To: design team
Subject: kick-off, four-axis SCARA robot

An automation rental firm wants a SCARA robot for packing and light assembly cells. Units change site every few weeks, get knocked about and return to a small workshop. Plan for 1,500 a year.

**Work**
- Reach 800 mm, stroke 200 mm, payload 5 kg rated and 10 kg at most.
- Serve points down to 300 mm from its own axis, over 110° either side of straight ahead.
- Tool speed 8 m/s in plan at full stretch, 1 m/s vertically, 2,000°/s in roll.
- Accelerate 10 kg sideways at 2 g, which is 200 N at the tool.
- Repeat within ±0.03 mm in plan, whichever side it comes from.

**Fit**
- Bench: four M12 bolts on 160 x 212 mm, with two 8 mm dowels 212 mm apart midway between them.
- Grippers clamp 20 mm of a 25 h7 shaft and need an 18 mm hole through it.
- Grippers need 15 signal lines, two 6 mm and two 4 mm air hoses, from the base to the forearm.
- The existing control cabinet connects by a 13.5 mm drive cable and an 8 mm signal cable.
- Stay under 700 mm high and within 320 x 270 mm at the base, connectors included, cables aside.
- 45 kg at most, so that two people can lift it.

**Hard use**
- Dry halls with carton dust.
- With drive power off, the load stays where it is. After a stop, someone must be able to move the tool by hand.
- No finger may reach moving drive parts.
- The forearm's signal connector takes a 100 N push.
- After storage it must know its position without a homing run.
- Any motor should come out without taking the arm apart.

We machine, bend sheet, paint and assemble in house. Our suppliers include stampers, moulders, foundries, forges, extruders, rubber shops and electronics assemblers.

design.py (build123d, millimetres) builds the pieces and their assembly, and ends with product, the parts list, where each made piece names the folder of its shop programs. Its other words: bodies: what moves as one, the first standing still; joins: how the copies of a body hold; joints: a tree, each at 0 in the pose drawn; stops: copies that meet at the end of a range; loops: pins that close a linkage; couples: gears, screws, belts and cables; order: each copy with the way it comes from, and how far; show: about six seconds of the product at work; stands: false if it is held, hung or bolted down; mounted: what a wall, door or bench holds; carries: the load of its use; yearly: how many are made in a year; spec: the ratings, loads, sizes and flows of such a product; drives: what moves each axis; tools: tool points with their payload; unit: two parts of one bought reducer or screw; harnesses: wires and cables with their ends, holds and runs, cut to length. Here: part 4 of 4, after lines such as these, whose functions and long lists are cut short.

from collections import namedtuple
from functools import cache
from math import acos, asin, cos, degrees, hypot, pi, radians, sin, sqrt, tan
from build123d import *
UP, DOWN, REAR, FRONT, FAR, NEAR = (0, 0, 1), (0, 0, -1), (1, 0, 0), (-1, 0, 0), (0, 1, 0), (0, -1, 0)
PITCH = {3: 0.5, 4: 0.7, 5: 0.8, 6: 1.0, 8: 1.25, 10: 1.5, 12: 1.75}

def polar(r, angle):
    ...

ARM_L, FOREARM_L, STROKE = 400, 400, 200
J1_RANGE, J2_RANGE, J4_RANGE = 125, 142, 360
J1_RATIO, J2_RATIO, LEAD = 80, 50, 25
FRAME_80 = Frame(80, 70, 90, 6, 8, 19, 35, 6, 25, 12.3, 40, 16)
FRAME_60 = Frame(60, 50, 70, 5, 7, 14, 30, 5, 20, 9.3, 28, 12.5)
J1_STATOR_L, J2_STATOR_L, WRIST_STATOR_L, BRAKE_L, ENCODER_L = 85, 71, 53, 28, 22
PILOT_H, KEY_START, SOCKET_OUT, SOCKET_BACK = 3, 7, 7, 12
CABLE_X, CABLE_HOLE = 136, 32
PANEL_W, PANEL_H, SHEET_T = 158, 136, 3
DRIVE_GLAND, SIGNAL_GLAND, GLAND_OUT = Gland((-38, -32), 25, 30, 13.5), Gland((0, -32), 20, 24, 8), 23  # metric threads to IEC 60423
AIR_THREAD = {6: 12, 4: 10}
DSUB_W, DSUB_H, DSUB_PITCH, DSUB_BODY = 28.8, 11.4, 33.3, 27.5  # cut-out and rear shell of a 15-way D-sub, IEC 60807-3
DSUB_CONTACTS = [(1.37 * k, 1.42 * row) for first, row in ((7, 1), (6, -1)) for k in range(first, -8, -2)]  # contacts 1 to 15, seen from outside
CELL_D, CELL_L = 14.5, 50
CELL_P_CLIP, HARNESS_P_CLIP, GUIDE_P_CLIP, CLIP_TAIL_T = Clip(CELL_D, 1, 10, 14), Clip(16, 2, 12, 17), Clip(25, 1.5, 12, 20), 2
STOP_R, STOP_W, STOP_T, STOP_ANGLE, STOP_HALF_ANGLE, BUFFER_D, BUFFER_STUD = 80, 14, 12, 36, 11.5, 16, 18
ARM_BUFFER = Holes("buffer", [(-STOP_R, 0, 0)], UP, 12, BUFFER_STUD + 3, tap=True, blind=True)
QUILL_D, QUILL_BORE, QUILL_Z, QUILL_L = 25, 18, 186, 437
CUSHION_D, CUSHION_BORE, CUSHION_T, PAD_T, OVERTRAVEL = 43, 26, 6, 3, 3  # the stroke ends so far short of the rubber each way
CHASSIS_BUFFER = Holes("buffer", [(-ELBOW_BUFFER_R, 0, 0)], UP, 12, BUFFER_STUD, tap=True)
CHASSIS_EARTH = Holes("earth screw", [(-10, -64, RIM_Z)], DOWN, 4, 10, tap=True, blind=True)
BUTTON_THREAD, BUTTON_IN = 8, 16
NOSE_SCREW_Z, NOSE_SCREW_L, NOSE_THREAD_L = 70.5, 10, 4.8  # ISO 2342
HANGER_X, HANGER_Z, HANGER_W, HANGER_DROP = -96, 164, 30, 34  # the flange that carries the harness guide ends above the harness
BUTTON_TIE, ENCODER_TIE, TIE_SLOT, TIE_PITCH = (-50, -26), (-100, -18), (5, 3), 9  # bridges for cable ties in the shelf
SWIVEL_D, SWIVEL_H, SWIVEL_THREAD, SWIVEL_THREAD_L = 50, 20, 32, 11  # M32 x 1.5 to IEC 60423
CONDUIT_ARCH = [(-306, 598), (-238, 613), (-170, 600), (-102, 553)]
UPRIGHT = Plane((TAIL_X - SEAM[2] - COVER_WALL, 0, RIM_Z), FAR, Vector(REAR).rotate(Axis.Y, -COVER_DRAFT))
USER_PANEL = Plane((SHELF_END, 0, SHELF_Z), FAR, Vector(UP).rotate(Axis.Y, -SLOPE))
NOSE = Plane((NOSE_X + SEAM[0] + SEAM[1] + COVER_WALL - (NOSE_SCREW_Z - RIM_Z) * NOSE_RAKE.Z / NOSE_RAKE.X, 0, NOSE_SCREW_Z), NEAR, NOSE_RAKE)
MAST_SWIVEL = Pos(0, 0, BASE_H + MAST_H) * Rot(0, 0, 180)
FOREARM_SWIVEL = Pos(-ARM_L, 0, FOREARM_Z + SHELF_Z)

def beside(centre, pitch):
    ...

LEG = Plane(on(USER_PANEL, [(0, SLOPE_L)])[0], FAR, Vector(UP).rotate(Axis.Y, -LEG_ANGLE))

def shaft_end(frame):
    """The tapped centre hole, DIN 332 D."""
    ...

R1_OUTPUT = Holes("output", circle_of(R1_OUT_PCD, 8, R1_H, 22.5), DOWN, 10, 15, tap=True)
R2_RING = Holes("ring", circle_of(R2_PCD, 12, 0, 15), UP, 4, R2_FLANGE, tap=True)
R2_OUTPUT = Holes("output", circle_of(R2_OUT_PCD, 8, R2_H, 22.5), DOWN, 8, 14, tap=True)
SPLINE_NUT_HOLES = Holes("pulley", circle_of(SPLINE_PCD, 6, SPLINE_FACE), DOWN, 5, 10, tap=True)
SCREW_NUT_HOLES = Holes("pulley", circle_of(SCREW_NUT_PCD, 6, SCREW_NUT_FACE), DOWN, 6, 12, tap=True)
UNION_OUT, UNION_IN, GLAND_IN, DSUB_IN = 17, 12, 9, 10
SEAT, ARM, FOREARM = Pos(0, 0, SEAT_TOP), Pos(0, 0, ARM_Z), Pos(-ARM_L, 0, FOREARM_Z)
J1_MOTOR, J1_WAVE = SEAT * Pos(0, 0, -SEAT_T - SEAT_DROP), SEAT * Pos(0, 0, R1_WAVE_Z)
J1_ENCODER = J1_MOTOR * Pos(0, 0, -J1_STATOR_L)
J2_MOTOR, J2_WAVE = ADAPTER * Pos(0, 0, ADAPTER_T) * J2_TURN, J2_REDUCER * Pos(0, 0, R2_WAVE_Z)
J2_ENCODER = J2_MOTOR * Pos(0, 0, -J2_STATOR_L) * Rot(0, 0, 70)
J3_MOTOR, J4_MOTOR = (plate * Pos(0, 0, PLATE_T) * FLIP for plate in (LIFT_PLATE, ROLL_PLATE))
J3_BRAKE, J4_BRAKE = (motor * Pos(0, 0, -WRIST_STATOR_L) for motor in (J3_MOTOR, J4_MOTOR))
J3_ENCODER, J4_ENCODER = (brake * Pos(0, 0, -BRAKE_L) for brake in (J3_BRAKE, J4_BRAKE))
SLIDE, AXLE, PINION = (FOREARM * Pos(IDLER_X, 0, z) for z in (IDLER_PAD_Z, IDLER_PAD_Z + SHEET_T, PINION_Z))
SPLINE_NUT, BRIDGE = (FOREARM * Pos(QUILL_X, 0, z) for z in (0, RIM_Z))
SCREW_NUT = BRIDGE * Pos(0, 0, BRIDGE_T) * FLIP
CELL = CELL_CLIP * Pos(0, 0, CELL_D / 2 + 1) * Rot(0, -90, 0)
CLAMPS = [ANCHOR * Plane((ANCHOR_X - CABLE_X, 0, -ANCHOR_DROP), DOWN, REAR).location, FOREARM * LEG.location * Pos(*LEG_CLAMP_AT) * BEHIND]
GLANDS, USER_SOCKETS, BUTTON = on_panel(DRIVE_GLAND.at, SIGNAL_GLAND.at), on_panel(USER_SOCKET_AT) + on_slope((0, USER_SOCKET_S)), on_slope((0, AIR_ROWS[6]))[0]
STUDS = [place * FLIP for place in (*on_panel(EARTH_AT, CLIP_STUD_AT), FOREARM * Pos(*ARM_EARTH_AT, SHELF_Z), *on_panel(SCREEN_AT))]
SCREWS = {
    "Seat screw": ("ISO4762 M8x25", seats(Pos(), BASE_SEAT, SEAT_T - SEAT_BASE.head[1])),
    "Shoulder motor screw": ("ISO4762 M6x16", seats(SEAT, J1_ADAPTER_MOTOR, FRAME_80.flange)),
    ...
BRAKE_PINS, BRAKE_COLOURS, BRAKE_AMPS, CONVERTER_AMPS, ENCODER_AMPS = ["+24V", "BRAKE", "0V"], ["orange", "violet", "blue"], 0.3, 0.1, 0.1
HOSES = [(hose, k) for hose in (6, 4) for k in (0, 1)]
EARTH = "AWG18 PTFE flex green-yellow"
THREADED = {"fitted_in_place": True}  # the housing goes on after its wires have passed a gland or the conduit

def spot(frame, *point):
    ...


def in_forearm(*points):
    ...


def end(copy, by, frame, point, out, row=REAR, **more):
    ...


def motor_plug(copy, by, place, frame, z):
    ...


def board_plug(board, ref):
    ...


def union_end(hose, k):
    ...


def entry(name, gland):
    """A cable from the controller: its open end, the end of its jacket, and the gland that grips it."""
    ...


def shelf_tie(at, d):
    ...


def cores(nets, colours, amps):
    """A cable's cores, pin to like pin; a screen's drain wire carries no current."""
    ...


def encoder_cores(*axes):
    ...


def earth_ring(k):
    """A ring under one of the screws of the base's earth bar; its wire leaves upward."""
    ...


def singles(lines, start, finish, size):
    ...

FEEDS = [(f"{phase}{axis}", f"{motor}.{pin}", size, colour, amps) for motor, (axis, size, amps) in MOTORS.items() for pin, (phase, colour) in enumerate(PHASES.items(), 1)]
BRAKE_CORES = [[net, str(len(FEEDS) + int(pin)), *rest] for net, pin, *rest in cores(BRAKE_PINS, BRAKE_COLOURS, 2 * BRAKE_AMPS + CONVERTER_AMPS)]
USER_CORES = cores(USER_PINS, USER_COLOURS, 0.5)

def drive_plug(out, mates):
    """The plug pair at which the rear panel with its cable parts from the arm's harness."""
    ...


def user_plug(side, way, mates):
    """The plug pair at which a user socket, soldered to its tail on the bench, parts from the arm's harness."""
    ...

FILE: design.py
def drive_harness():
    ends, holds = entry("Drive", GLANDS[0])
    ends |= {"plug": drive_plug(REAR, "Arm.drive") | THREADED, "screen": end("Stud-4", "ring M4", STUDS[3], (0, 0, SHEET_T), REAR, UP),
             "earth": earth_ring(3) | THREADED}
    holds["gland"]["after"] = "@rear panel"
    lines = [[net, str(pin), str(pin), colour, amps] for pin, (net, _, _, colour, amps) in enumerate(FEEDS, 1)] + [[net, pin, pin, *rest] for net, pin, _, *rest in BRAKE_CORES]
    earth, drain = str(len(lines) + 1), str(len(lines) + 2)
    return {"name": "Drive cable", "after": "Leg clamp nut-1", "ends": ends, "holds": holds,
            "runs": [["controller", 16, "gland", 24, "jacket"], ["jacket", 46, "plug"], ["jacket", 95, [140, -14, 30], [150, 10, 28], "screen"],
                     ["jacket", 190, [138, -26, 22], [144, 30, 16], [146, 46, 40], [142, 42, 60], "earth"]],
            "cables": [{"kind": "16x0.75 screened servo cable", "d": DRIVE_GLAND.cable, "from": "controller", "to": "jacket",
                        "cores": lines + [["PE", earth, earth, "green-yellow", 0], ["DRIVE_SCREEN", drain, drain, "grey", 0]]}],
            "wires": singles(lines, "jacket", "plug", "0.75 mm2")
            + [["PE", f"jacket.{earth}", "earth.1", "0.75 mm2 green-yellow"], ["DRIVE_SCREEN", f"jacket.{drain}", "screen.1", "0.75 mm2 grey"]]}


def earth_strap():
    ends = {"base": earth_ring(4), "panel": end("Stud-1", "ring M4", STUDS[0], (0, 0, SHEET_T), polar(1, 20) + (0,), UP)}
    return {"name": "Earth strap", "after": "Swivel nut-1", "ends": ends, "runs": [["base", 150, [132, 66, 70], [138, 76, 44], [146, 66, 22], "panel"]], "wires": [["PE", "base.1", "panel.1", EARTH]]}

def arm_harness():
    ends = {
        "drive": drive_plug(FRONT, "Drive cable.plug") | THREADED,
        "shoulder": motor_plug("Shoulder motor-1", "Mini-Fit 2x2", J1_MOTOR, FRAME_80, SOCKET_BACK - J1_STATOR_L),
        "elbow": motor_plug("Elbow motor-1", "Mini-Fit 2x2", J2_MOTOR, FRAME_60, SOCKET_BACK - J2_STATOR_L),
        "lift": motor_plug("Lift motor-1", "Mini-Fit 2x2", J3_MOTOR, FRAME_60, SOCKET_BACK - WRIST_STATOR_L),
        "roll": motor_plug("Roll motor-1", "Mini-Fit 2x2", J4_MOTOR, FRAME_60, SOCKET_BACK - WRIST_STATOR_L),
        "base encoders": board_plug("Battery", "J2") | THREADED, "arm encoders": board_plug("Forearm", "J1"),
        "brake": board_plug("Forearm", "J5"),
        "base user": user_plug("base", -1, "Base user tail.plug") | THREADED, "arm user": user_plug("arm", -1, "Arm user tail.plug"),
        "base strip": {"by": "strip", "at": [122, 14, 74], "along": [0, 0.7, -0.7]},
        "arm strip": {"by": "strip", "at": spot(FOREARM, -30, -28, 190), "along": REAR, "body": "forearm"},
        "shoulder earth": earth_ring(1), "base earth": earth_ring(2),
        "arm earth": end("Stud-3", "ring M4", STUDS[2], (0, 0, SHEET_T), REAR, UP),
        "chassis earth": end("Earth screw-5", "ring M4", FOREARM, CHASSIS_EARTH.mouths[0], polar(1, 150) + (0,), UP),
        "arm splice": {"by": "splice", "at": spot(FOREARM, -76, -6, 180), "along": UP, "body": "forearm"},
        **{f"{side} air {hose}{'ab'[k]}": union_end(hose, k + first) for hose, k in HOSES for side, first in (("base", 0), ("arm", 2))},
    }
    middle = HARNESS_P_CLIP.bore / 2 + HARNESS_P_CLIP.band
    holds = {"base clamp": {"by": "Harness clamp-1", "at": spot(CLAMPS[0], 0, 0, middle), "along": UP, "after": "Clamp screw-1"},
             "arm clamp": {"by": "Harness clamp-2", "at": spot(CLAMPS[1], 0, 0, middle), "along": NEAR, "after": "Leg clamp nut-1"},
             "base fork": {"at": [104, -8, 68], "along": UP}, "arm fork": {"at": spot(FOREARM, -66, 0, 128), "along": DOWN}, "shelf tie": shelf_tie(ENCODER_TIE, 9)}
    runs = [
        ["drive", 100, [66, -30, 48], "base fork"], ["base fork", 55, "shoulder"], ["base fork", 75, [106, 0, 82], [122, 18, 78], "shoulder earth"], ["base fork", 60, "base earth"],
        ["base fork", 51, "base clamp"], ["base clamp", 41, "base strip"], {"via": ["base strip", 70, "base encoders"], "cover": "twisted"},
        ["base clamp", 86, "base user"],
        ["base clamp", 160, [112, -26, 78], [100, -54, 100], "base air 6a"], ["base clamp", 215, [100, -8, 78], [74, -14, 98], [100, -18, 120], "base air 6b"],
        ["base clamp", 105, [114, -26, 80], "base air 4a"], ["base clamp", 135, [106, -10, 80], [100, -20, 96], "base air 4b"],
        ["base clamp", 1318, [CABLE_X - 2, 0, 170], [CABLE_X, 0, 270], [124, 0, 311], [68, 0, 338], [12, 0, 366], [0, 0, 400], [0, 0, 436], *[[x, 0, z] for x, z in reversed(CONDUIT_ARCH)],
         *in_forearm((0, 0, 224), (-2, 0, 195), (-20, 8, 166), (-55, 20, 158), (HANGER_X, 25, HANGER_Z), (-145, 36, 159), (-195, 48, 132), (-231, 30, 108)), "arm clamp"],
        ["arm clamp", 150, *in_forearm((-222, -46, 102), (-192, -38, 108), (-182, -20, 132)), "arm air 6a"],
        ["arm clamp", 175, *in_forearm((-222, -44, 94), (-194, -24, 96), (-182, 10, 126)), "arm air 6b"],
        ["arm clamp", 150, *in_forearm((-224, -42, 112), (-186, -42, 120), (-163, -24, 146)), "arm air 4a"],
        ["arm clamp", 165, *in_forearm((-226, -38, 106), (-196, -12, 116), (-163, 12, 146)), "arm air 4b"],
        ["arm clamp", 90, spot(FOREARM, -222, -50, 92), "arm user"],
        {"via": ["arm clamp", 220, *in_forearm((-224, -52, 118), (-186, -54, 152), (-148, -44, 186)), "shelf tie"], "cover": "braid"}, ["shelf tie", 75, "arm strip"],
        {"via": ["arm strip", 85, spot(FOREARM, 14, -22, 188), "arm encoders"], "cover": "twisted"},
        ["shelf tie", 105, spot(FOREARM, -66, -16, 180), "arm fork"], ["arm fork", 60, "arm splice"], ["arm splice", 38, "arm earth"],
        ["arm fork", 105, spot(FOREARM, -42, -40, 92), "chassis earth"],
        *[{"via": ["arm fork", length, motor], "cover": "braid"} for motor, length in (("elbow", 55), ("lift", 43), ("roll", 70))],
        ["arm fork", 120, spot(FOREARM, -10, 16, 126), "brake"],
    ]
    wires = [[net, f"drive.{pin}", to, f"{size} PTFE flex 600 V {colour}", amps] for pin, (net, to, size, colour, amps) in enumerate(FEEDS, 1)]
    wires += [["PE", "shoulder earth.1", "shoulder.4", EARTH], ["PE", "base earth.1", "arm splice.1", EARTH]]
    wires += [["PE", "arm splice.1", to, EARTH] for to in ("arm earth.1", "chassis earth.1", "elbow.4", "lift.4", "roll.4")]
    wires += [wire for side in ("base", "arm") for wire in singles(encoder_cores(2, 3, 4), f"{side} strip", f"{side} encoders", "0.08 mm2")]
    cables = [{"kind": "8x0.08 screened twisted pair robot cable", "d": 4.6, "from": "base strip", "to": "arm strip", "cores": encoder_cores(2, 3, 4)},
              *[{"kind": "8x0.08 screened robot cable", "d": 4.6, "from": "base user", "to": "arm user", "cores": half} for half in (USER_CORES[:9], USER_CORES[9:])],
              {"kind": "3x0.14 robot cable", "d": 3.2, "from": "drive", "to": "brake", "cores": BRAKE_CORES}]
    cables += [{"kind": {6: "PU hose 6x4", 4: "PU hose 4x2.5"}[hose], "d": hose, "from": f"base air {hose}{'ab'[k]}", "to": f"arm air {hose}{'ab'[k]}"} for hose, k in HOSES]
    return {"name": "Arm", "after": "Swivel nut-1", "ends": ends, "holds": holds, "runs": runs, "wires": wires, "cables": cables}


def signal_harness():
    ends, holds = entry("Signal", GLANDS[1])
    lines = encoder_cores(2, 3, 4, 1)
    return {"name": "Signal cable", "after": "Board screw-4", "ends": ends | {"board": board_plug("Battery", "J1") | THREADED}, "holds": holds,
            "runs": [["controller", 16, "gland", 24, "jacket"], {"via": ["jacket", 100, [128, 20, 60], "board"], "cover": "twisted"}],
            "cables": [{"kind": "12x0.25 screened twisted pair cable", "d": SIGNAL_GLAND.cable, "from": "controller", "to": "jacket", "cores": lines}],
            "wires": singles(lines, "jacket", "board", "0.25 mm2")}


def lead(name, after, plug, unit, way, lines, cover="twisted"):
    """A short lead from a plug to a unit."""
    return {"name": name, "after": after, "ends": {"plug": plug, "unit": unit}, "runs": [{"via": ["plug", *way, "unit"], "cover": cover}],
            "wires": singles(lines, "plug", "unit", "AWG26 flex")}


def pair(plus, minus, amps):
    return cores([plus, minus], ["red", "black"], amps)


def encoder_lead(name, axis, after, board, place, frame, *way):
    return {"name": f"{name} encoder lead", "after": after, "runs": [["board", *way, "unit"]],
            "ends": {"board": board, "unit": motor_plug(f"{name} encoder-1", "Micro-Fit 2x3", place, frame, -ENCODER_L / 2)},
            "cables": [{"kind": "6x0.08 screened twisted pair cable", "d": 3.8, "from": "board", "to": "unit", "cores": encoder_cores(axis)}]}


def brake_lead(name, ref, place, *way):
    return lead(f"{name} brake lead", BRACKET_ON, board_plug("Forearm", ref), motor_plug(f"{name} brake-1", "Micro-Fit 2x1", place, FRAME_60, -BRAKE_L / 2), way, pair("COIL", "0V", BRAKE_AMPS))


def user_tail(side, k, *way):
    """Each line is soldered to the contact of its own number, and the two screens to the socket's shell."""
    places = [*enumerate(DSUB_CONTACTS, 1), *zip(("SHELL_A", "SHELL_B"), beside((0, 0), DSUB_BODY - 2))]
    pins = {str(pin): spot(USER_SOCKETS[k - 1], *at, -DSUB_IN) for pin, at in places}
    lines = [[net, pin, net.removeprefix("USER").replace("_SCREEN", "SHELL"), *rest] for net, pin, _, *rest in USER_CORES]
    return lead(f"{side.capitalize()} user tail", f"Jack screw-{2 * k}", user_plug(side, 1, f"Arm.{side} user"),
                end(f"User socket-{k}", "solder", USER_SOCKETS[k - 1], (0, 0, -DSUB_IN), DOWN, pins=pins), way, lines, "braid")


BRACKET_ON = "Harness bracket screw-6"
HARNESSES = [
    arm_harness(), drive_harness(), signal_harness(), earth_strap(),
    user_tail("base", 1, 120, [112, 66, 90], [128, 44, 120]), user_tail("arm", 2, 170, *in_forearm((-214, 24, 122), (-180, 0, 124), (-148, 0, 150))),
    encoder_lead("Shoulder", 1, "Swivel nut-1", board_plug("Battery", "J3"), J1_ENCODER, FRAME_80, 150, [95, 30, 42]),
    encoder_lead("Elbow", 2, BRACKET_ON, board_plug("Forearm", "J2"), J2_ENCODER, FRAME_60, 165, *in_forearm((0, 28, 174), (-44, 52, 140))),
    encoder_lead("Lift", 3, BRACKET_ON, board_plug("Forearm", "J3"), J3_ENCODER, FRAME_60, 135, spot(FOREARM, 0, -32, 162)),
    encoder_lead("Roll", 4, BRACKET_ON, board_plug("Forearm", "J4"), J4_ENCODER, FRAME_60, 135, spot(FOREARM, 0, 34, 134)),
    brake_lead("Lift", "J8", J3_BRAKE, 120), brake_lead("Roll", "J6", J4_BRAKE, 135, spot(FOREARM, -10, 4, 124)),
    lead("Button lead", "Button nut-1", board_plug("Forearm", "J7"), end("Brake button-1", "solder", BUTTON, (0, 0, -BUTTON_IN), DOWN, pitch=4),
         [130, spot(FOREARM, 0, -40, 190), "tie", 185, *in_forearm((-120, -30, 200), (-170, -4, 156))], pair("RELEASE", "COIL", 2 * BRAKE_AMPS)) | {"holds": {"tie": shelf_tie(BUTTON_TIE, 2)}},
    lead("Cell lead", "Backup cell-1", board_plug("Battery", "J4"), end("Backup cell-1", "lead", CELL, (0, 0, CELL_L / 2), UP, pitch=2), [45], pair("CELL_A", "GND", 0.01)),
]


# ================================================================ The product
def made(material, finish, *names, **more):
    return {name: {"folder": name.lower().replace(" ", "_"), "material": material, "finish": finish, **more} for name in names}


def bought(name, grams, finish="steel", material="steel C45", **more):
    return {"bought": name, "grams": grams, "finish": finish, "material": material, **more}


def tapped(holes):
    return [{"male": False, "d": holes.d, "pitch": PITCH[holes.d], "from": m, "to": tuple(Vector(m) + Vector(holes.way) * holes.depth)} for m in holes.mouths]


def thread(male, d, pitch, length):
    return [{"male": male, "d": d, "pitch": pitch, "from": [0, 0, 0], "to": [0, 0, length]}]


def each(name, first=1, last=None):
    return [f"{name}-{k}" for k in range(first, (last or len(SCREWS[name][1])) + 1)]


def one(*names):
    return [f"{name}-1" for name in names]


def put(names, way=None, travel=60, **more):
    return {"put": [names] if isinstance(names, str) else names, **({"from": list(way), "travel": travel} if way else {}), **more}


def group(name, *steps):
    return {"group": name, "steps": list(steps)}


def hinge(name, on_body, moves, place, **more):
    return {"name": name, "type": "hinge", "on": on_body, "moves": moves, "at": tuple(place.position), "axis": UP, **more}


WHITE, WHITE_ABS, BLACK = "#f0f0f2 paint", "#f3f3f4 plastic", "#262626 plastic"
J1_SERVO = "AC servo motor 750 W 200 V, 80 flange, 2.39 N m, 3000/6000 rpm, oil seal, multi-turn absolute encoder"
J2_SERVO = "AC servo motor 400 W 200 V, 60 flange, 1.27 N m, 3000/6000 rpm, oil seal, multi-turn absolute encoder"
J3_SERVO = "AC servo motor 200 W 200 V, 60 flange, 0.64 N m, 3000/6000 rpm, spring brake 24 V 1.27 N m, multi-turn absolute encoder"
J4_SERVO = J3_SERVO + ", for the roll"
J1_GEAR = "strain wave reducer size 32, 80:1, cup type with sealed crossed roller bearing and self-aligning Oldham wave generator"
J2_GEAR = "strain wave reducer size 25, 50:1, high-torque series 51/127 N m, cup type with sealed crossed roller bearing and self-aligning Oldham wave generator"
# Quill and nuts come as one matched set. The screw nut never leaves the shaft; the spline nut keeps its balls in retainers and takes the shaft at a match mark.
BALL_SCREW = "ball screw 25 x 25 on a hollow spline shaft, rotary nut with angular contact bearing"
BALL_SPLINE = "rotary ball spline nut 25 with ball retainers and angular contact bearing, matched to its shaft"
SWIVEL = "swivel conduit fitting 45 degrees, M32 x 1.5"
SLOPE_OUT, UPRIGHT_OUT = USER_PANEL.z_dir, UPRIGHT.z_dir

PIECES = {
    **made("aluminium A356", WHITE, "Base", "Inner arm", "Forearm chassis", "Mast"),
    **made("PC-ABS V0", WHITE_ABS, "Cover", "Guard"),
    **made("steel C45", "blackened steel", "Reducer seat", "Stop collar", "Stop block"),
    **made("steel C45", "steel", "Shoulder hub", "Elbow hub", "Shoulder hub cap", "Elbow hub cap", "Bearing spacer"),
    **made("alloy steel 42CrMo4", "steel", "Pinion sleeve", "Intermediate axle"),
    **made("aluminium 6061-T6", "aluminium", "Motor adapter", "Shoulder adapter", "Nut bracket", "Lift motor pulley", "Roll motor pulley", "Intermediate pulley",
           "Roll pulley", "Lift pulley", "Small flange", "Large flange", "Cushion seat"),
    **made("aluminium 5052-H32", WHITE, "Access cap", "Motor hatch"),
    **made("mild steel S235", "zinc steel", "Lift motor plate", "Roll motor plate", "Axle slide"),
    **made("steel DC01", WHITE, "Rear panel", "Harness bracket"),
    **made("steel DC01", "zinc steel", "Cable anchor"),
    **made("acetal (POM)", BLACK, "Cable liner"),
    **made("foam", "black foam", "Panel gasket"),
    **made("rubber NBR", "#e6e4de rubber", "Cushion"), **made("rubber NBR", "black rubber", "Collar pad"),
    **made("FR4", "green plastic", "Battery board", "Forearm board"),
    "Shoulder motor": bought(J1_SERVO, 1850, "black paint"), "Shoulder rotor": bought(J1_SERVO, 650, threads=tapped(shaft_end(FRAME_80))), "Shoulder encoder": bought(J1_SERVO, 100, BLACK, "PA6-GF30"),
    "Elbow motor": bought(J2_SERVO, 850, "black paint"), "Elbow rotor": bought(J2_SERVO, 290, threads=tapped(shaft_end(FRAME_60))), "Elbow encoder": bought(J2_SERVO, 60, BLACK, "PA6-GF30"),
    "Lift motor": bought(J3_SERVO, 560, "black paint"), "Lift rotor": bought(J3_SERVO, 240), "Lift encoder": bought(J3_SERVO, 60, BLACK, "PA6-GF30"),
    "Lift brake": bought(J3_SERVO, 330, "dark grey paint"),
    "Roll motor": bought(J4_SERVO, 560, "black paint"), "Roll rotor": bought(J4_SERVO, 240), "Roll encoder": bought(J4_SERVO, 60, BLACK, "PA6-GF30"),
    "Roll brake": bought(J4_SERVO, 330, "dark grey paint"),
    "Shoulder circular spline": bought(J1_GEAR, 1020), "Shoulder crossed roller bearing": bought(J1_GEAR, 830),
    "Shoulder flexspline": bought(J1_GEAR, 950, threads=tapped(R1_OUTPUT)), "Shoulder wave generator": bought(J1_GEAR, 350), "Shoulder Oldham ring": bought(J1_GEAR, 50),
    "Elbow circular spline": bought(J2_GEAR, 570, threads=tapped(R2_RING)), "Elbow crossed roller bearing": bought(J2_GEAR, 330),
    "Elbow flexspline": bought(J2_GEAR, 420, threads=tapped(R2_OUTPUT)), "Elbow wave generator": bought(J2_GEAR, 150), "Elbow Oldham ring": bought(J2_GEAR, 30),
    "Quill": bought(BALL_SCREW, 790, "chrome", "bearing steel 100Cr6"),
    "Ball screw nut": bought(BALL_SCREW, 560, threads=tapped(SCREW_NUT_HOLES)), "Ball screw bearing": bought(BALL_SCREW, 290),
    "Spline nut": bought(BALL_SPLINE, 520, "chrome", threads=tapped(SPLINE_NUT_HOLES)), "Spline nut bearing": bought(BALL_SPLINE, 280),
    "Lift belt": bought("timing belt HTD 750-5M-9", 16, "black rubber", "rubber CR"),
    "First roll belt": bought("timing belt HTD 500-5M-9", 11, "black rubber", "rubber CR"),
    "Second roll belt": bought("high-torque timing belt HTD 560-5M-15 HP, working pull 680 N", 19, "black rubber", "rubber CR"),
    "Shoulder key": bought("parallel key DIN 6885 A 6x6x25", 7), "Key": bought("parallel key DIN 6885 A 5x5x20", 4),
    "Bearing inner ring": {"bought": "BEARING 6900"}, "Bearing outer ring": {"bought": "BEARING 6900"}, "Circlip": bought("circlip DIN 471 10 x 1", 0.4, "blackened steel", "spring steel"),
    "Quill circlip": bought("circlip DIN 471 25 x 1.2", 2, "steel", "spring steel"),
    "Large dowel": bought("hardened dowel pin ISO 8734 6 m6 x 20", 4.4), "Small dowel": bought("hardened dowel pin ISO 8734 5 m6 x 20", 3),
    "Shoulder O-ring": {"bought": "ORING 113x1.5"},
    "Elbow upper O-ring": {"bought": "ORING 88x1.5"}, "Adapter O-ring": {"bought": "ORING 64x2"},
    "Shoulder adapter O-ring": {"bought": "ORING 84x2"}, "Shoulder motor O-ring": {"bought": "ORING 70x1.5"}, "Elbow motor O-ring": {"bought": "ORING 50x1.5"},
    "Shoulder buffer": bought("stop pin 16 x 12 with 2 mm urethane sleeve, stud M12 class 10.9", 28, "#3a3a3a rubber", threads=thread(True, ARM_BUFFER.d, PITCH[ARM_BUFFER.d], -BUFFER_STUD)),
    "Elbow buffer": bought("stop pin 16 x 7 with 2 mm urethane sleeve, stud M12 class 10.9", 23, "#4a4a4a rubber", threads=thread(True, CHASSIS_BUFFER.d, PITCH[CHASSIS_BUFFER.d], -BUFFER_STUD)),
    "Swivel base": bought(SWIVEL, 28, BLACK, "PA6", threads=thread(True, SWIVEL_THREAD, 1.5, -SWIVEL_THREAD_L)), "Swivel elbow": bought(SWIVEL, 32, BLACK, "PA6"),
    "Swivel nut": bought("lock nut M32 x 1.5", 6, BLACK, "PA6", threads=thread(False, SWIVEL_THREAD, 1.5, 7)),
    "Conduit": bought("corrugated conduit, polyamide, 28 x 24, cut to 430", 60, BLACK, "PA6"),
    "Mast conduit": bought("corrugated conduit, polyamide, 28 x 24, cut to 322", 45, BLACK, "PA6", flexible=True),
    **{f"{name} {kind}": entry for name, d in (("Drive", DRIVE_GLAND.thread), ("Signal", SIGNAL_GLAND.thread)) for kind, entry in (
        ("gland", bought(f"cable gland M{d} x 1.5", d - 7, "#9a9a9e plastic", "PA6", threads=thread(True, d, 1.5, -GLAND_IN))),
        ("gland nut", bought(f"lock nut M{d} x 1.5", d / 10, "#9a9a9e plastic", "PA6", threads=thread(False, d, 1.5, 5))))},
    "Harness clamp": bought("rubber-lined P-clip DIN 3016, 16 x 12", 8, "black rubber"), "Harness guide": bought("P-clip 25, nylon", 3, "white plastic", "PA6"), "Leg clamp nut": {"bought": "ISO10511 M4"},
    "Lock washer": bought("toothed lock washer DIN 6797 A 4.3", 0.1, "zinc steel", "spring steel"), "Cover washer": bought("large washer ISO 7093 M3", 0.3, "stainless steel", "stainless steel 304"),
    "Cover nose screw": bought("slotted headless screw with shank ISO 2342 M4 x 10", 1, "stainless steel", "stainless steel 304", threads=thread(True, 4, PITCH[4], -NOSE_THREAD_L)),
    **{f"{size} {kind}": entry for size, hose in (("Large", 6), ("Small", 4)) for kind, entry in (
        ("air union", bought(f"push-in bulkhead union for {hose} mm air hose", 2 * hose + 6, "chrome", "brass C360", threads=thread(True, AIR_THREAD[hose], 1, -UNION_IN))),
        ("union nut", bought(f"lock nut M{AIR_THREAD[hose]} x 1", 2, "chrome", "brass C360", threads=thread(False, AIR_THREAD[hose], 1, 4))),
        ("blanking plug", bought(f"push-in blanking plug {hose} mm", 1, BLACK, "PA6")))},
    "User socket": bought("D-sub 15 panel socket, solder cups", 10), "Jack screw": bought("D-sub jack screw M3", 1, threads=thread(True, 3, 0.5, -6)),
    "Brake button": bought("sealed push button switch M8, momentary, 24 V 1 A", 4, "#c0281e plastic", "PA6", threads=thread(True, BUTTON_THREAD, 0.75, 4 - BUTTON_IN)),
    "Button nut": bought("lock nut M8 x 0.75", 1, threads=thread(False, BUTTON_THREAD, 0.75, 2.5)),
    "Backup cell": bought("lithium cell ER14505 3.6 V 2.6 Ah with lead", 19, "#6a4fa0 plastic"),
    "Cell clip": bought("P-clip 14, nylon", 1, "white plastic", "PA6"),
    "Standoff": {"bought": "STANDOFF M3x8"}, "Tensioning lock nut": {"bought": "ISO4032 M4"},
    "Stud": {"bought": "STUD M4x12"}, "Stud nut": {"bought": "ISO4032 M4"}, "Plate washer": {"bought": "ISO7089 M4"}, "Axle washer": {"bought": "ISO7089 M5"},
    **{name: {"bought": size, "finish": "blackened steel" if "4762" in size and name != "Earth screw" else "stainless steel"} for name, (size, _) in SCREWS.items()},
}

ORDER = [
    put("Base-1"), put("Motor hatch-1", DOWN), put(each("Hatch screw"), DOWN), put("Large dowel-5", UP), put("Cable anchor-1", path=[[0, 0, -20], [80, 0, 0]]), put(each("Anchor screw"), UP),
    *[group(f"{axis.lower()} wave generator", put(f"{axis} hub-1"), put(f"{axis} Oldham ring-1", way), put(f"{axis} wave generator-1", way),
            put(f"{axis} hub cap-1", way), put(each(f"{axis} hub screw"), way)) for axis, way in (("Shoulder", UP), ("Elbow", DOWN))],
    group("shoulder motor", put(one("Shoulder motor", "Shoulder rotor", "Shoulder encoder")), put("Shoulder key-1", REAR), put("Shoulder motor O-ring-1", UP),
          put("Shoulder adapter-1", UP), put(each("Shoulder motor screw"), DOWN, 130), put("Shoulder adapter O-ring-1", in_place="opened"),
          put("@shoulder wave generator", UP), put("Shoulder shaft screw-1", UP)),
    group("shoulder drive", put("Reducer seat-1"), put(each("Large dowel", 1, 4), UP), put("Shoulder O-ring-1", UP),
          put(one("Shoulder circular spline", "Shoulder crossed roller bearing", "Shoulder flexspline"), UP), put(each("Shoulder reducer screw"), UP),
          put("@shoulder motor", DOWN), put(each("Shoulder adapter screw"), DOWN, 130)),
    put("@shoulder drive", UP, 160), put(each("Seat screw"), UP, 80), put(each("Stop block", 1, 2), UP), put(each("Stop screw"), UP),
    group("inner arm", put("Inner arm-1"), put("Shoulder buffer-1", DOWN),
          put(one("Elbow circular spline", "Elbow crossed roller bearing", "Elbow flexspline"), UP), put(each("Elbow spline screw"), DOWN, 80),
          put("Access cap-2", DOWN), put(each("Cap screw", 5), DOWN)),
    put("@inner arm", UP), put(each("Shoulder output screw"), UP, 80), put("Access cap-1", UP), put(each("Cap screw", 1, 4), UP),
    put("Elbow upper O-ring-1", UP),

    group("intermediate shaft", put("Pinion sleeve-1"), put("Small flange-4", DOWN), put("Intermediate pulley-1", DOWN), put("Small flange-3", UP),
          put(["Bearing inner ring-1", "Bearing outer ring-1"], DOWN), put("Bearing spacer-1", UP), put(["Bearing inner ring-2", "Bearing outer ring-2"], UP)),
    group("roll motor pulley", put("Roll motor pulley-1"), put("Small flange-1", DOWN), put("Small flange-2", UP)),
    group("lift motor pulley", put("Lift motor pulley-1"), put("Large flange-1", DOWN), put("Large flange-2", UP)),
    *[group(f"{axis} tensioner", put(f"Tensioning screw-{k}"), put(f"Tensioning lock nut-{k}", FRONT, 25)) for k, axis in ((1, "roll"), (2, "lift"), (3, "axle"))],
    group("axle slide", put("Axle slide-1"), put("@axle tensioner", REAR, 30)),
    group("roll motor", put(one("Roll motor", "Roll rotor", "Roll brake", "Roll encoder")), put("Key-2", REAR), put("@roll motor pulley", DOWN), put("Set screw-1", FAR),
          put("Roll motor plate-1", DOWN), put(each("Wrist motor screw", 1, 4), UP, 120), put("@roll tensioner", REAR)),
    group("lift motor", put(one("Lift motor", "Lift rotor", "Lift brake", "Lift encoder")), put("Key-3", REAR), put("@lift motor pulley", DOWN), put("Set screw-2", NEAR),
          put("Lift motor plate-1", DOWN), put(each("Wrist motor screw", 5), UP, 120), put("@lift tensioner", REAR)),
    group("elbow motor", put(one("Elbow motor", "Elbow rotor", "Elbow encoder")), put("Key-1", FRONT),
          put("Elbow motor O-ring-1", DOWN, 70), put("Motor adapter-1", DOWN, 70), put(each("Elbow motor screw"), UP, 110), put("Adapter O-ring-1", in_place="opened"),
          put("@elbow wave generator", DOWN), put("Elbow shaft screw-1", DOWN)),
    group("quill", put(one("Quill", "Ball screw nut", "Ball screw bearing")), put("Nut bracket-1", DOWN, 200), put("Cushion seat-1", UP, 270), put(each("Cushion seat screw"), UP),
          put("Lift pulley-1", DOWN, 200), put(each("Lift pulley screw"), DOWN)),
    group("lower collar", put("Stop collar-1"), put("Collar pad-1", UP)),
    group("forearm", put("Forearm chassis-1"), put("Elbow buffer-1", DOWN), put(one("Spline nut", "Spline nut bearing"), DOWN), put(each("Nut bearing screw"), DOWN, 80),
          put("Roll pulley-1", UP, 80), put(each("Roll pulley screw"), UP, 80),
          put("@axle slide", UP, 80), put("Plate washer-9", UP, 80), put("Slide screw-1", UP, 80), put("Intermediate axle-1", UP, 80),
          put(each("Axle washer", 1, 2), DOWN), put(each("Axle screw"), DOWN), put("@intermediate shaft", UP, 80), put("Circlip-1", in_place="opened"),
          put("First roll belt-1", in_place="wound"), put("Second roll belt-1", in_place="wound"),
          put("@roll motor", UP, 80), put(each("Plate washer", 1, 4), UP, 100), put(each("Plate screw", 1, 4), UP, 100),
          put("Lift belt-1", in_place="wound"), put(each("Small dowel", 1, 2), UP), put("@quill", UP, 200), put(each("Nut bracket screw"), UP),
          put("@lift motor", UP, 100), put(each("Plate washer", 5, 8), UP, 120), put(each("Plate screw", 5), UP, 120),
          put("@lower collar", DOWN), put("Cushion-1", UP, 240), put("Stop collar-2", UP), put("Quill circlip-1", in_place="opened"), put(each("Collar screw"), polar(1, 150) + (0,)),
          put("Guard-1", DOWN, 110), put(each("Guard screw"), DOWN)),
    put("@forearm", UP, 40), put(each("Elbow ring screw"), UP, 90), put("@elbow motor", UP, 220), put(each("Adapter screw"), UP, 130),

    group("mast", put("Mast-1"), put("Mast conduit-1", in_place="threaded")),
    put("Cable liner-1", UP), put("@mast", UP, 40), put(each("Mast front screw") + each("Mast rear screw"), UP, 30),
    group("harness bracket", put("Harness bracket-1"), put(each("Standoff", 5, 8), UPRIGHT_OUT), put("Stud-3", UP), put("Standoff-9", -SLOPE_OUT, 20),
          put("Harness guide-1", NEAR), put("Clamp screw-2", NEAR), put("Forearm board-1", -UPRIGHT_OUT, 40),
          put(each("Board screw", 5), -UPRIGHT_OUT, 30), put(each("Large air union", 3, 4) + each("Small air union", 3, 4) + ["User socket-2"], SLOPE_OUT),
          put("Brake button-1", SLOPE_OUT), put(each("Large union nut", 3, 4) + each("Small union nut", 3, 4) + ["Button nut-1"], -SLOPE_OUT, 20), put(each("Jack screw", 3, 4), SLOPE_OUT)),
    put("@harness bracket", UP, 130), put(each("Harness bracket screw"), UP, 170),
    group("conduit", put("Conduit-1"), put(["Swivel base-1", "Swivel elbow-1"], (1, 0, -1), 30), put(["Swivel base-2", "Swivel elbow-2"], (-1, 0, -1), 30)),
    # The conduit is set down whole; the mast's fitting is then screwed home, turning on its own swivel
    put("@conduit", UP, 30), put("Swivel nut-1", DOWN, 12), put("Lock washer-6", DOWN, 15), put("Stud nut-3", DOWN, 15), put("Lock washer-5", UP), put("Earth screw-5", UP),
    put("Harness clamp-1", REAR), put("Clamp screw-1", REAR), put("Harness clamp-2", NEAR, 80), put("Leg clamp screw-1", LEG.z_dir), put("Leg clamp nut-1", -LEG.z_dir, 15),
    put(each("Lock washer", 1, 4), REAR), put(each("Earth screw", 1, 4), REAR),
    group("rear panel", put("Rear panel-1"), put(each("Standoff", 1, 4) + each("Stud", 1, 2) + ["Stud-4"], REAR),
          put(one("Drive gland", "Signal gland") + each("Large air union", 1, 2) + each("Small air union", 1, 2) + ["User socket-1"], REAR),
          put(one("Drive gland nut", "Signal gland nut") + each("Large union nut", 1, 2) + each("Small union nut", 1, 2), FRONT),
          put(each("Jack screw", 1, 2) + each("Large blanking plug", 1, 2) + each("Small blanking plug", 1, 2), REAR),
          put("Battery board-1", FRONT), put(each("Board screw", 1, 4), FRONT), put("Cell clip-1", FRONT), put("Backup cell-1", NEAR),
          put(each("Lock washer", 7, 8), FRONT), put(each("Stud nut", 1, 2) + ["Stud nut-4"], FRONT), put("Panel gasket-1", FRONT)),
    # The drive cable's earth ring goes onto the base, and the strap's onto the panel, while the panel lies beside the window on their long leads
    put("@rear panel", REAR), put(each("Panel screw"), REAR),
    put("Cover-1", UP, 290), put(each("Cover washer", 3, 6), UPRIGHT_OUT), put(each("Cover rear screw"), UPRIGHT_OUT), put("Cover washer-1", UP, 20), put("Cover top screw-1", UP, 20),
    put("Cover washer-2", SLOPE_OUT), put("Cover top screw-2", SLOPE_OUT), put("Cover nose screw-1", NOSE.z_dir),
]

product = {
    "name": "Four-axis SCARA robot, 800 reach",
    "yearly": 1500,
    "pieces": PIECES,
    "bodies": {
        "base": ["Base-1"],
        "shoulder rotor": one("Shoulder rotor", "Shoulder key", "Shoulder hub", "Shoulder Oldham ring", "Shoulder wave generator", "Shoulder hub cap", "Shoulder shaft screw") + each("Shoulder hub screw"),
        "inner arm": one("Inner arm", "Shoulder flexspline", "Shoulder buffer", "Elbow flexspline") + each("Access cap", 1, 2)
        + each("Cap screw") + each("Shoulder output screw") + each("Elbow spline screw"),
        "forearm": one("Forearm chassis", "Elbow circular spline", "Elbow crossed roller bearing", "Elbow upper O-ring", "Adapter O-ring", "Motor adapter", "Elbow motor",
                       "Elbow motor O-ring", "Elbow encoder", "Elbow buffer", "Roll motor plate", "Roll motor", "Roll encoder", "Intermediate axle", "Circlip", "First roll belt", "Second roll belt",
                       "Spline nut bearing", "Lift motor plate", "Lift motor", "Lift brake", "Lift encoder", "Lift belt", "Nut bracket", "Ball screw bearing", "Guard", "Cover",
                       "Harness bracket", "Forearm board", "Brake button", "Button nut", "Swivel nut", "Roll brake", "Axle slide", "Bearing spacer", "Cushion seat", "Cushion",
                       "Cover nose screw", "Harness guide", "Leg clamp nut")
        + each("Cover washer", 1, 6) + each("Lock washer", 5, 6)
        + ["Swivel base-2", "User socket-2", "Stud-3", "Stud nut-3", "Earth screw-5"] + each("Bearing inner ring", 1, 2) + each("Standoff", 5, 9) + each("Tensioning lock nut", 1, 3)
        + each("Board screw", 5) + each("Plate washer", 1, 9) + each("Axle washer", 1, 2) + each("Small dowel", 1, 2) + ["Harness clamp-2", "Clamp screw-2"]
        + [copy for name in ("Large air union", "Small air union", "Large union nut", "Small union nut", "Jack screw") for copy in each(name, 3, 4)]
        + [copy for name in ("Elbow ring screw", "Elbow motor screw", "Adapter screw", "Wrist motor screw", "Plate screw", "Tensioning screw", "Axle screw", "Nut bearing screw", "Slide screw",
                             "Cushion seat screw", "Nut bracket screw", "Guard screw", "Harness bracket screw", "Leg clamp screw", "Cover top screw", "Cover rear screw") for copy in each(name)],
        "elbow rotor": one("Elbow rotor", "Key", "Elbow hub", "Elbow Oldham ring", "Elbow wave generator", "Elbow hub cap", "Elbow shaft screw") + each("Elbow hub screw"),
        "roll rotor": one("Roll rotor", "Roll motor pulley") + ["Key-2", "Set screw-1"] + each("Small flange", 1, 2),
        "intermediate shaft": one("Pinion sleeve", "Intermediate pulley") + each("Small flange", 3, 4) + each("Bearing outer ring", 1, 2),
        "spline nut": one("Spline nut", "Roll pulley") + each("Roll pulley screw"),
        "lift rotor": one("Lift rotor", "Lift motor pulley") + ["Key-3", "Set screw-2"] + each("Large flange", 1, 2),
        "screw nut": one("Ball screw nut", "Lift pulley") + each("Lift pulley screw"),
        "quill": one("Quill", "Collar pad", "Quill circlip") + each("Stop collar", 1, 2) + each("Collar screw"),
        # The conduit is pliant, but its ends stand on the two axes, so it swings with the inner arm as one body
        "conduit": ["Conduit-1"] + each("Swivel elbow", 1, 2),
    },
    # Set screws and the screws of drives, stops and collars also get medium thread locker, and the hubs' keyways retaining compound; both are left off this list
    "joins": [
        *[[flange, "Roll motor pulley-1", "press"] for flange in each("Small flange", 1, 2)],
        *[[flange, "Lift motor pulley-1", "press"] for flange in each("Large flange", 1, 2)],
        *[[flange, "Pinion sleeve-1", "press"] for flange in each("Small flange", 3, 4)], ["Intermediate pulley-1", "Pinion sleeve-1", "press"],
        *[[outer, "Pinion sleeve-1", "press"] for outer in each("Bearing outer ring", 1, 2)],
        *[[pin, "Reducer seat-1", "press"] for pin in each("Large dowel", 1, 4)], ["Large dowel-5", "Base-1", "press"],
        *[[pin, "Forearm chassis-1", "press"] for pin in each("Small dowel", 1, 2)],
        *[[collar, "Quill-1", "clamp"] for collar in each("Stop collar", 1, 2)],
        ["Cushion-1", "Cushion seat-1", "glue"], ["Collar pad-1", "Stop collar-1", "glue"], ["Cell clip-1", "Backup cell-1", "clamp"],
        *[[elbow, "Conduit-1", "snap"] for elbow in each("Swivel elbow", 1, 2)],
        # Standoffs and studs are self-clinching: pressing flows the sheet into their undercut
        *[[copy, "Rear panel-1", "press"] for copy in each("Standoff", 1, 4) + each("Stud", 1, 2) + ["Stud-4"]],
        *[[copy, "Harness bracket-1", "press"] for copy in each("Standoff", 5, 9) + ["Stud-3"]],
        # The plugs are pushed in by hand and held by the unions' collets
        *[[f"{size} blanking plug-{k}", f"{size} air union-{k}", "press"] for size in ("Large", "Small") for k in (1, 2)],
    ],
    "joints": [
        hinge("shoulder", "base", "inner arm", ARM * Pos(0, 0, 20), range=[-J1_RANGE, J1_RANGE]),
        hinge("elbow", "inner arm", "forearm", FOREARM * Pos(0, 0, -10), range=[-J2_RANGE, J2_RANGE]),
        hinge("roll", "forearm", "spline nut", SPLINE_NUT, range=[-J4_RANGE, J4_RANGE]),
        {"name": "lift", "type": "slide", "on": "spline nut", "moves": "quill", "at": tuple(SPLINE_NUT.position), "axis": UP, "range": [-STROKE - OVERTRAVEL, OVERTRAVEL]},
        hinge("shoulder rotor", "base", "shoulder rotor", J1_MOTOR), hinge("elbow rotor", "forearm", "elbow rotor", J2_MOTOR),
        hinge("intermediate shaft", "forearm", "intermediate shaft", PINION), hinge("roll rotor", "forearm", "roll rotor", J4_MOTOR),
        hinge("screw nut", "forearm", "screw nut", SCREW_NUT), hinge("lift rotor", "forearm", "lift rotor", J3_MOTOR),
        hinge("conduit swivel", "base", "conduit", MAST_SWIVEL * Pos(0, 0, SWIVEL_H / 2)),
    ],
    "loops": [{"between": ["conduit", "forearm"], "at": tuple((FOREARM_SWIVEL * Pos(0, 0, SWIVEL_H / 2)).position), "axis": UP}],
    # The hinges' ranges are the controller's, which brakes before their ends; the roll has no stop. The shoulder's buffer meets its blocks at 126.8 degrees.
    # The elbow's meets its bar at 142.5 and is solid at 144.2, just before the forearm can reach the mast. A crash at full speed costs the buffer pin.
    # The lift's range runs from rubber to rubber; the controller uses 0 to -STROKE, which leaves OVERTRAVEL at each end.
    "stops": [{"joint": "lift", "at": OVERTRAVEL, "between": ["Collar pad-1", "Spline nut-1"]}, {"joint": "lift", "at": -STROKE - OVERTRAVEL, "between": ["Stop collar-2", "Cushion-1"]}],

    "couples": [
        {"follows": "shoulder rotor", "drive": "shoulder", "ratio": -J1_RATIO, "between": one("Shoulder wave generator", "Shoulder flexspline"), "unit": True},
        {"follows": "elbow rotor", "drive": "elbow", "ratio": J2_RATIO, "between": one("Elbow wave generator", "Elbow flexspline"), "unit": True},
        # The screw nut also turns 1:1 with the roll, so that the quill keeps its height; only its turn for the lift is coupled here
        {"follows": "screw nut", "drive": "lift", "ratio": -360 / LEAD, "between": one("Ball screw nut", "Quill"), "unit": True},
        {"follows": "lift rotor", "drive": "screw nut", "between": one("Lift motor pulley", "Lift pulley"), "belt": "Lift belt-1"},
        {"follows": "intermediate shaft", "drive": "roll", "between": one("Pinion sleeve", "Roll pulley"), "belt": "Second roll belt-1"},
        {"follows": "roll rotor", "drive": "intermediate shaft", "between": one("Roll motor pulley", "Intermediate pulley"), "belt": "First roll belt-1"},
    ],
    # The reducers set the peaks of shoulder and elbow, and the drives limit the current to them. The shoulder's takes 4800 rpm at most.
    # The quill keeps its height only while both nuts are held, so lift and roll each have a brake.
    "drives": [
        {"joint": "shoulder", "by": one("Shoulder motor", "Shoulder rotor"), "rated": 118, "peak": 304, "speed": 360},
        {"joint": "elbow", "by": one("Elbow motor", "Elbow rotor"), "rated": 47, "peak": 127, "speed": 600},
        {"joint": "lift", "by": one("Lift motor", "Lift rotor"), "rated": 200, "peak": 600, "speed": 1100, "brake": True, "with": "roll"},
        {"joint": "roll", "by": one("Roll motor", "Roll rotor"), "rated": 7, "peak": 21, "speed": 2360, "brake": True},
    ],
    "tools": [{"on": "Quill-1", "at": [-ARM_L - FOREARM_L, 0, QUILL_Z], "payload_kg": 10}],
    "harnesses": HARNESSES,
    "order": ORDER,
    "show": [
        {"move": {"shoulder": 35, "elbow": 75, "roll": -110}, "seconds": 1.2},
        {"move": {"lift": -150}, "seconds": 0.5}, {"move": {"lift": 0}, "seconds": 0.5},
        {"move": {"shoulder": -45, "elbow": -85, "roll": 270}, "seconds": 1.6},
        {"move": {"lift": -170}, "seconds": 0.5}, {"move": {"lift": 0}, "seconds": 0.5},
        {"move": {"shoulder": 0, "elbow": 0, "roll": 0}, "seconds": 1.2},
    ],
    "carries": [{"on": ["Quill-1"], "newtons": 100}],
    "stands": False,
    "mounted": ["Base-1"],
    "spec": {"grams": 35000,
             "loads": [{"on": "Quill-1", "newtons": 200, "way": FAR, "at": [-ARM_L - FOREARM_L, 0, QUILL_Z]},  # the payload at 2 g
                       {"on": "User socket-2", "newtons": 100, "way": tuple(-SLOPE_OUT)}]},
}
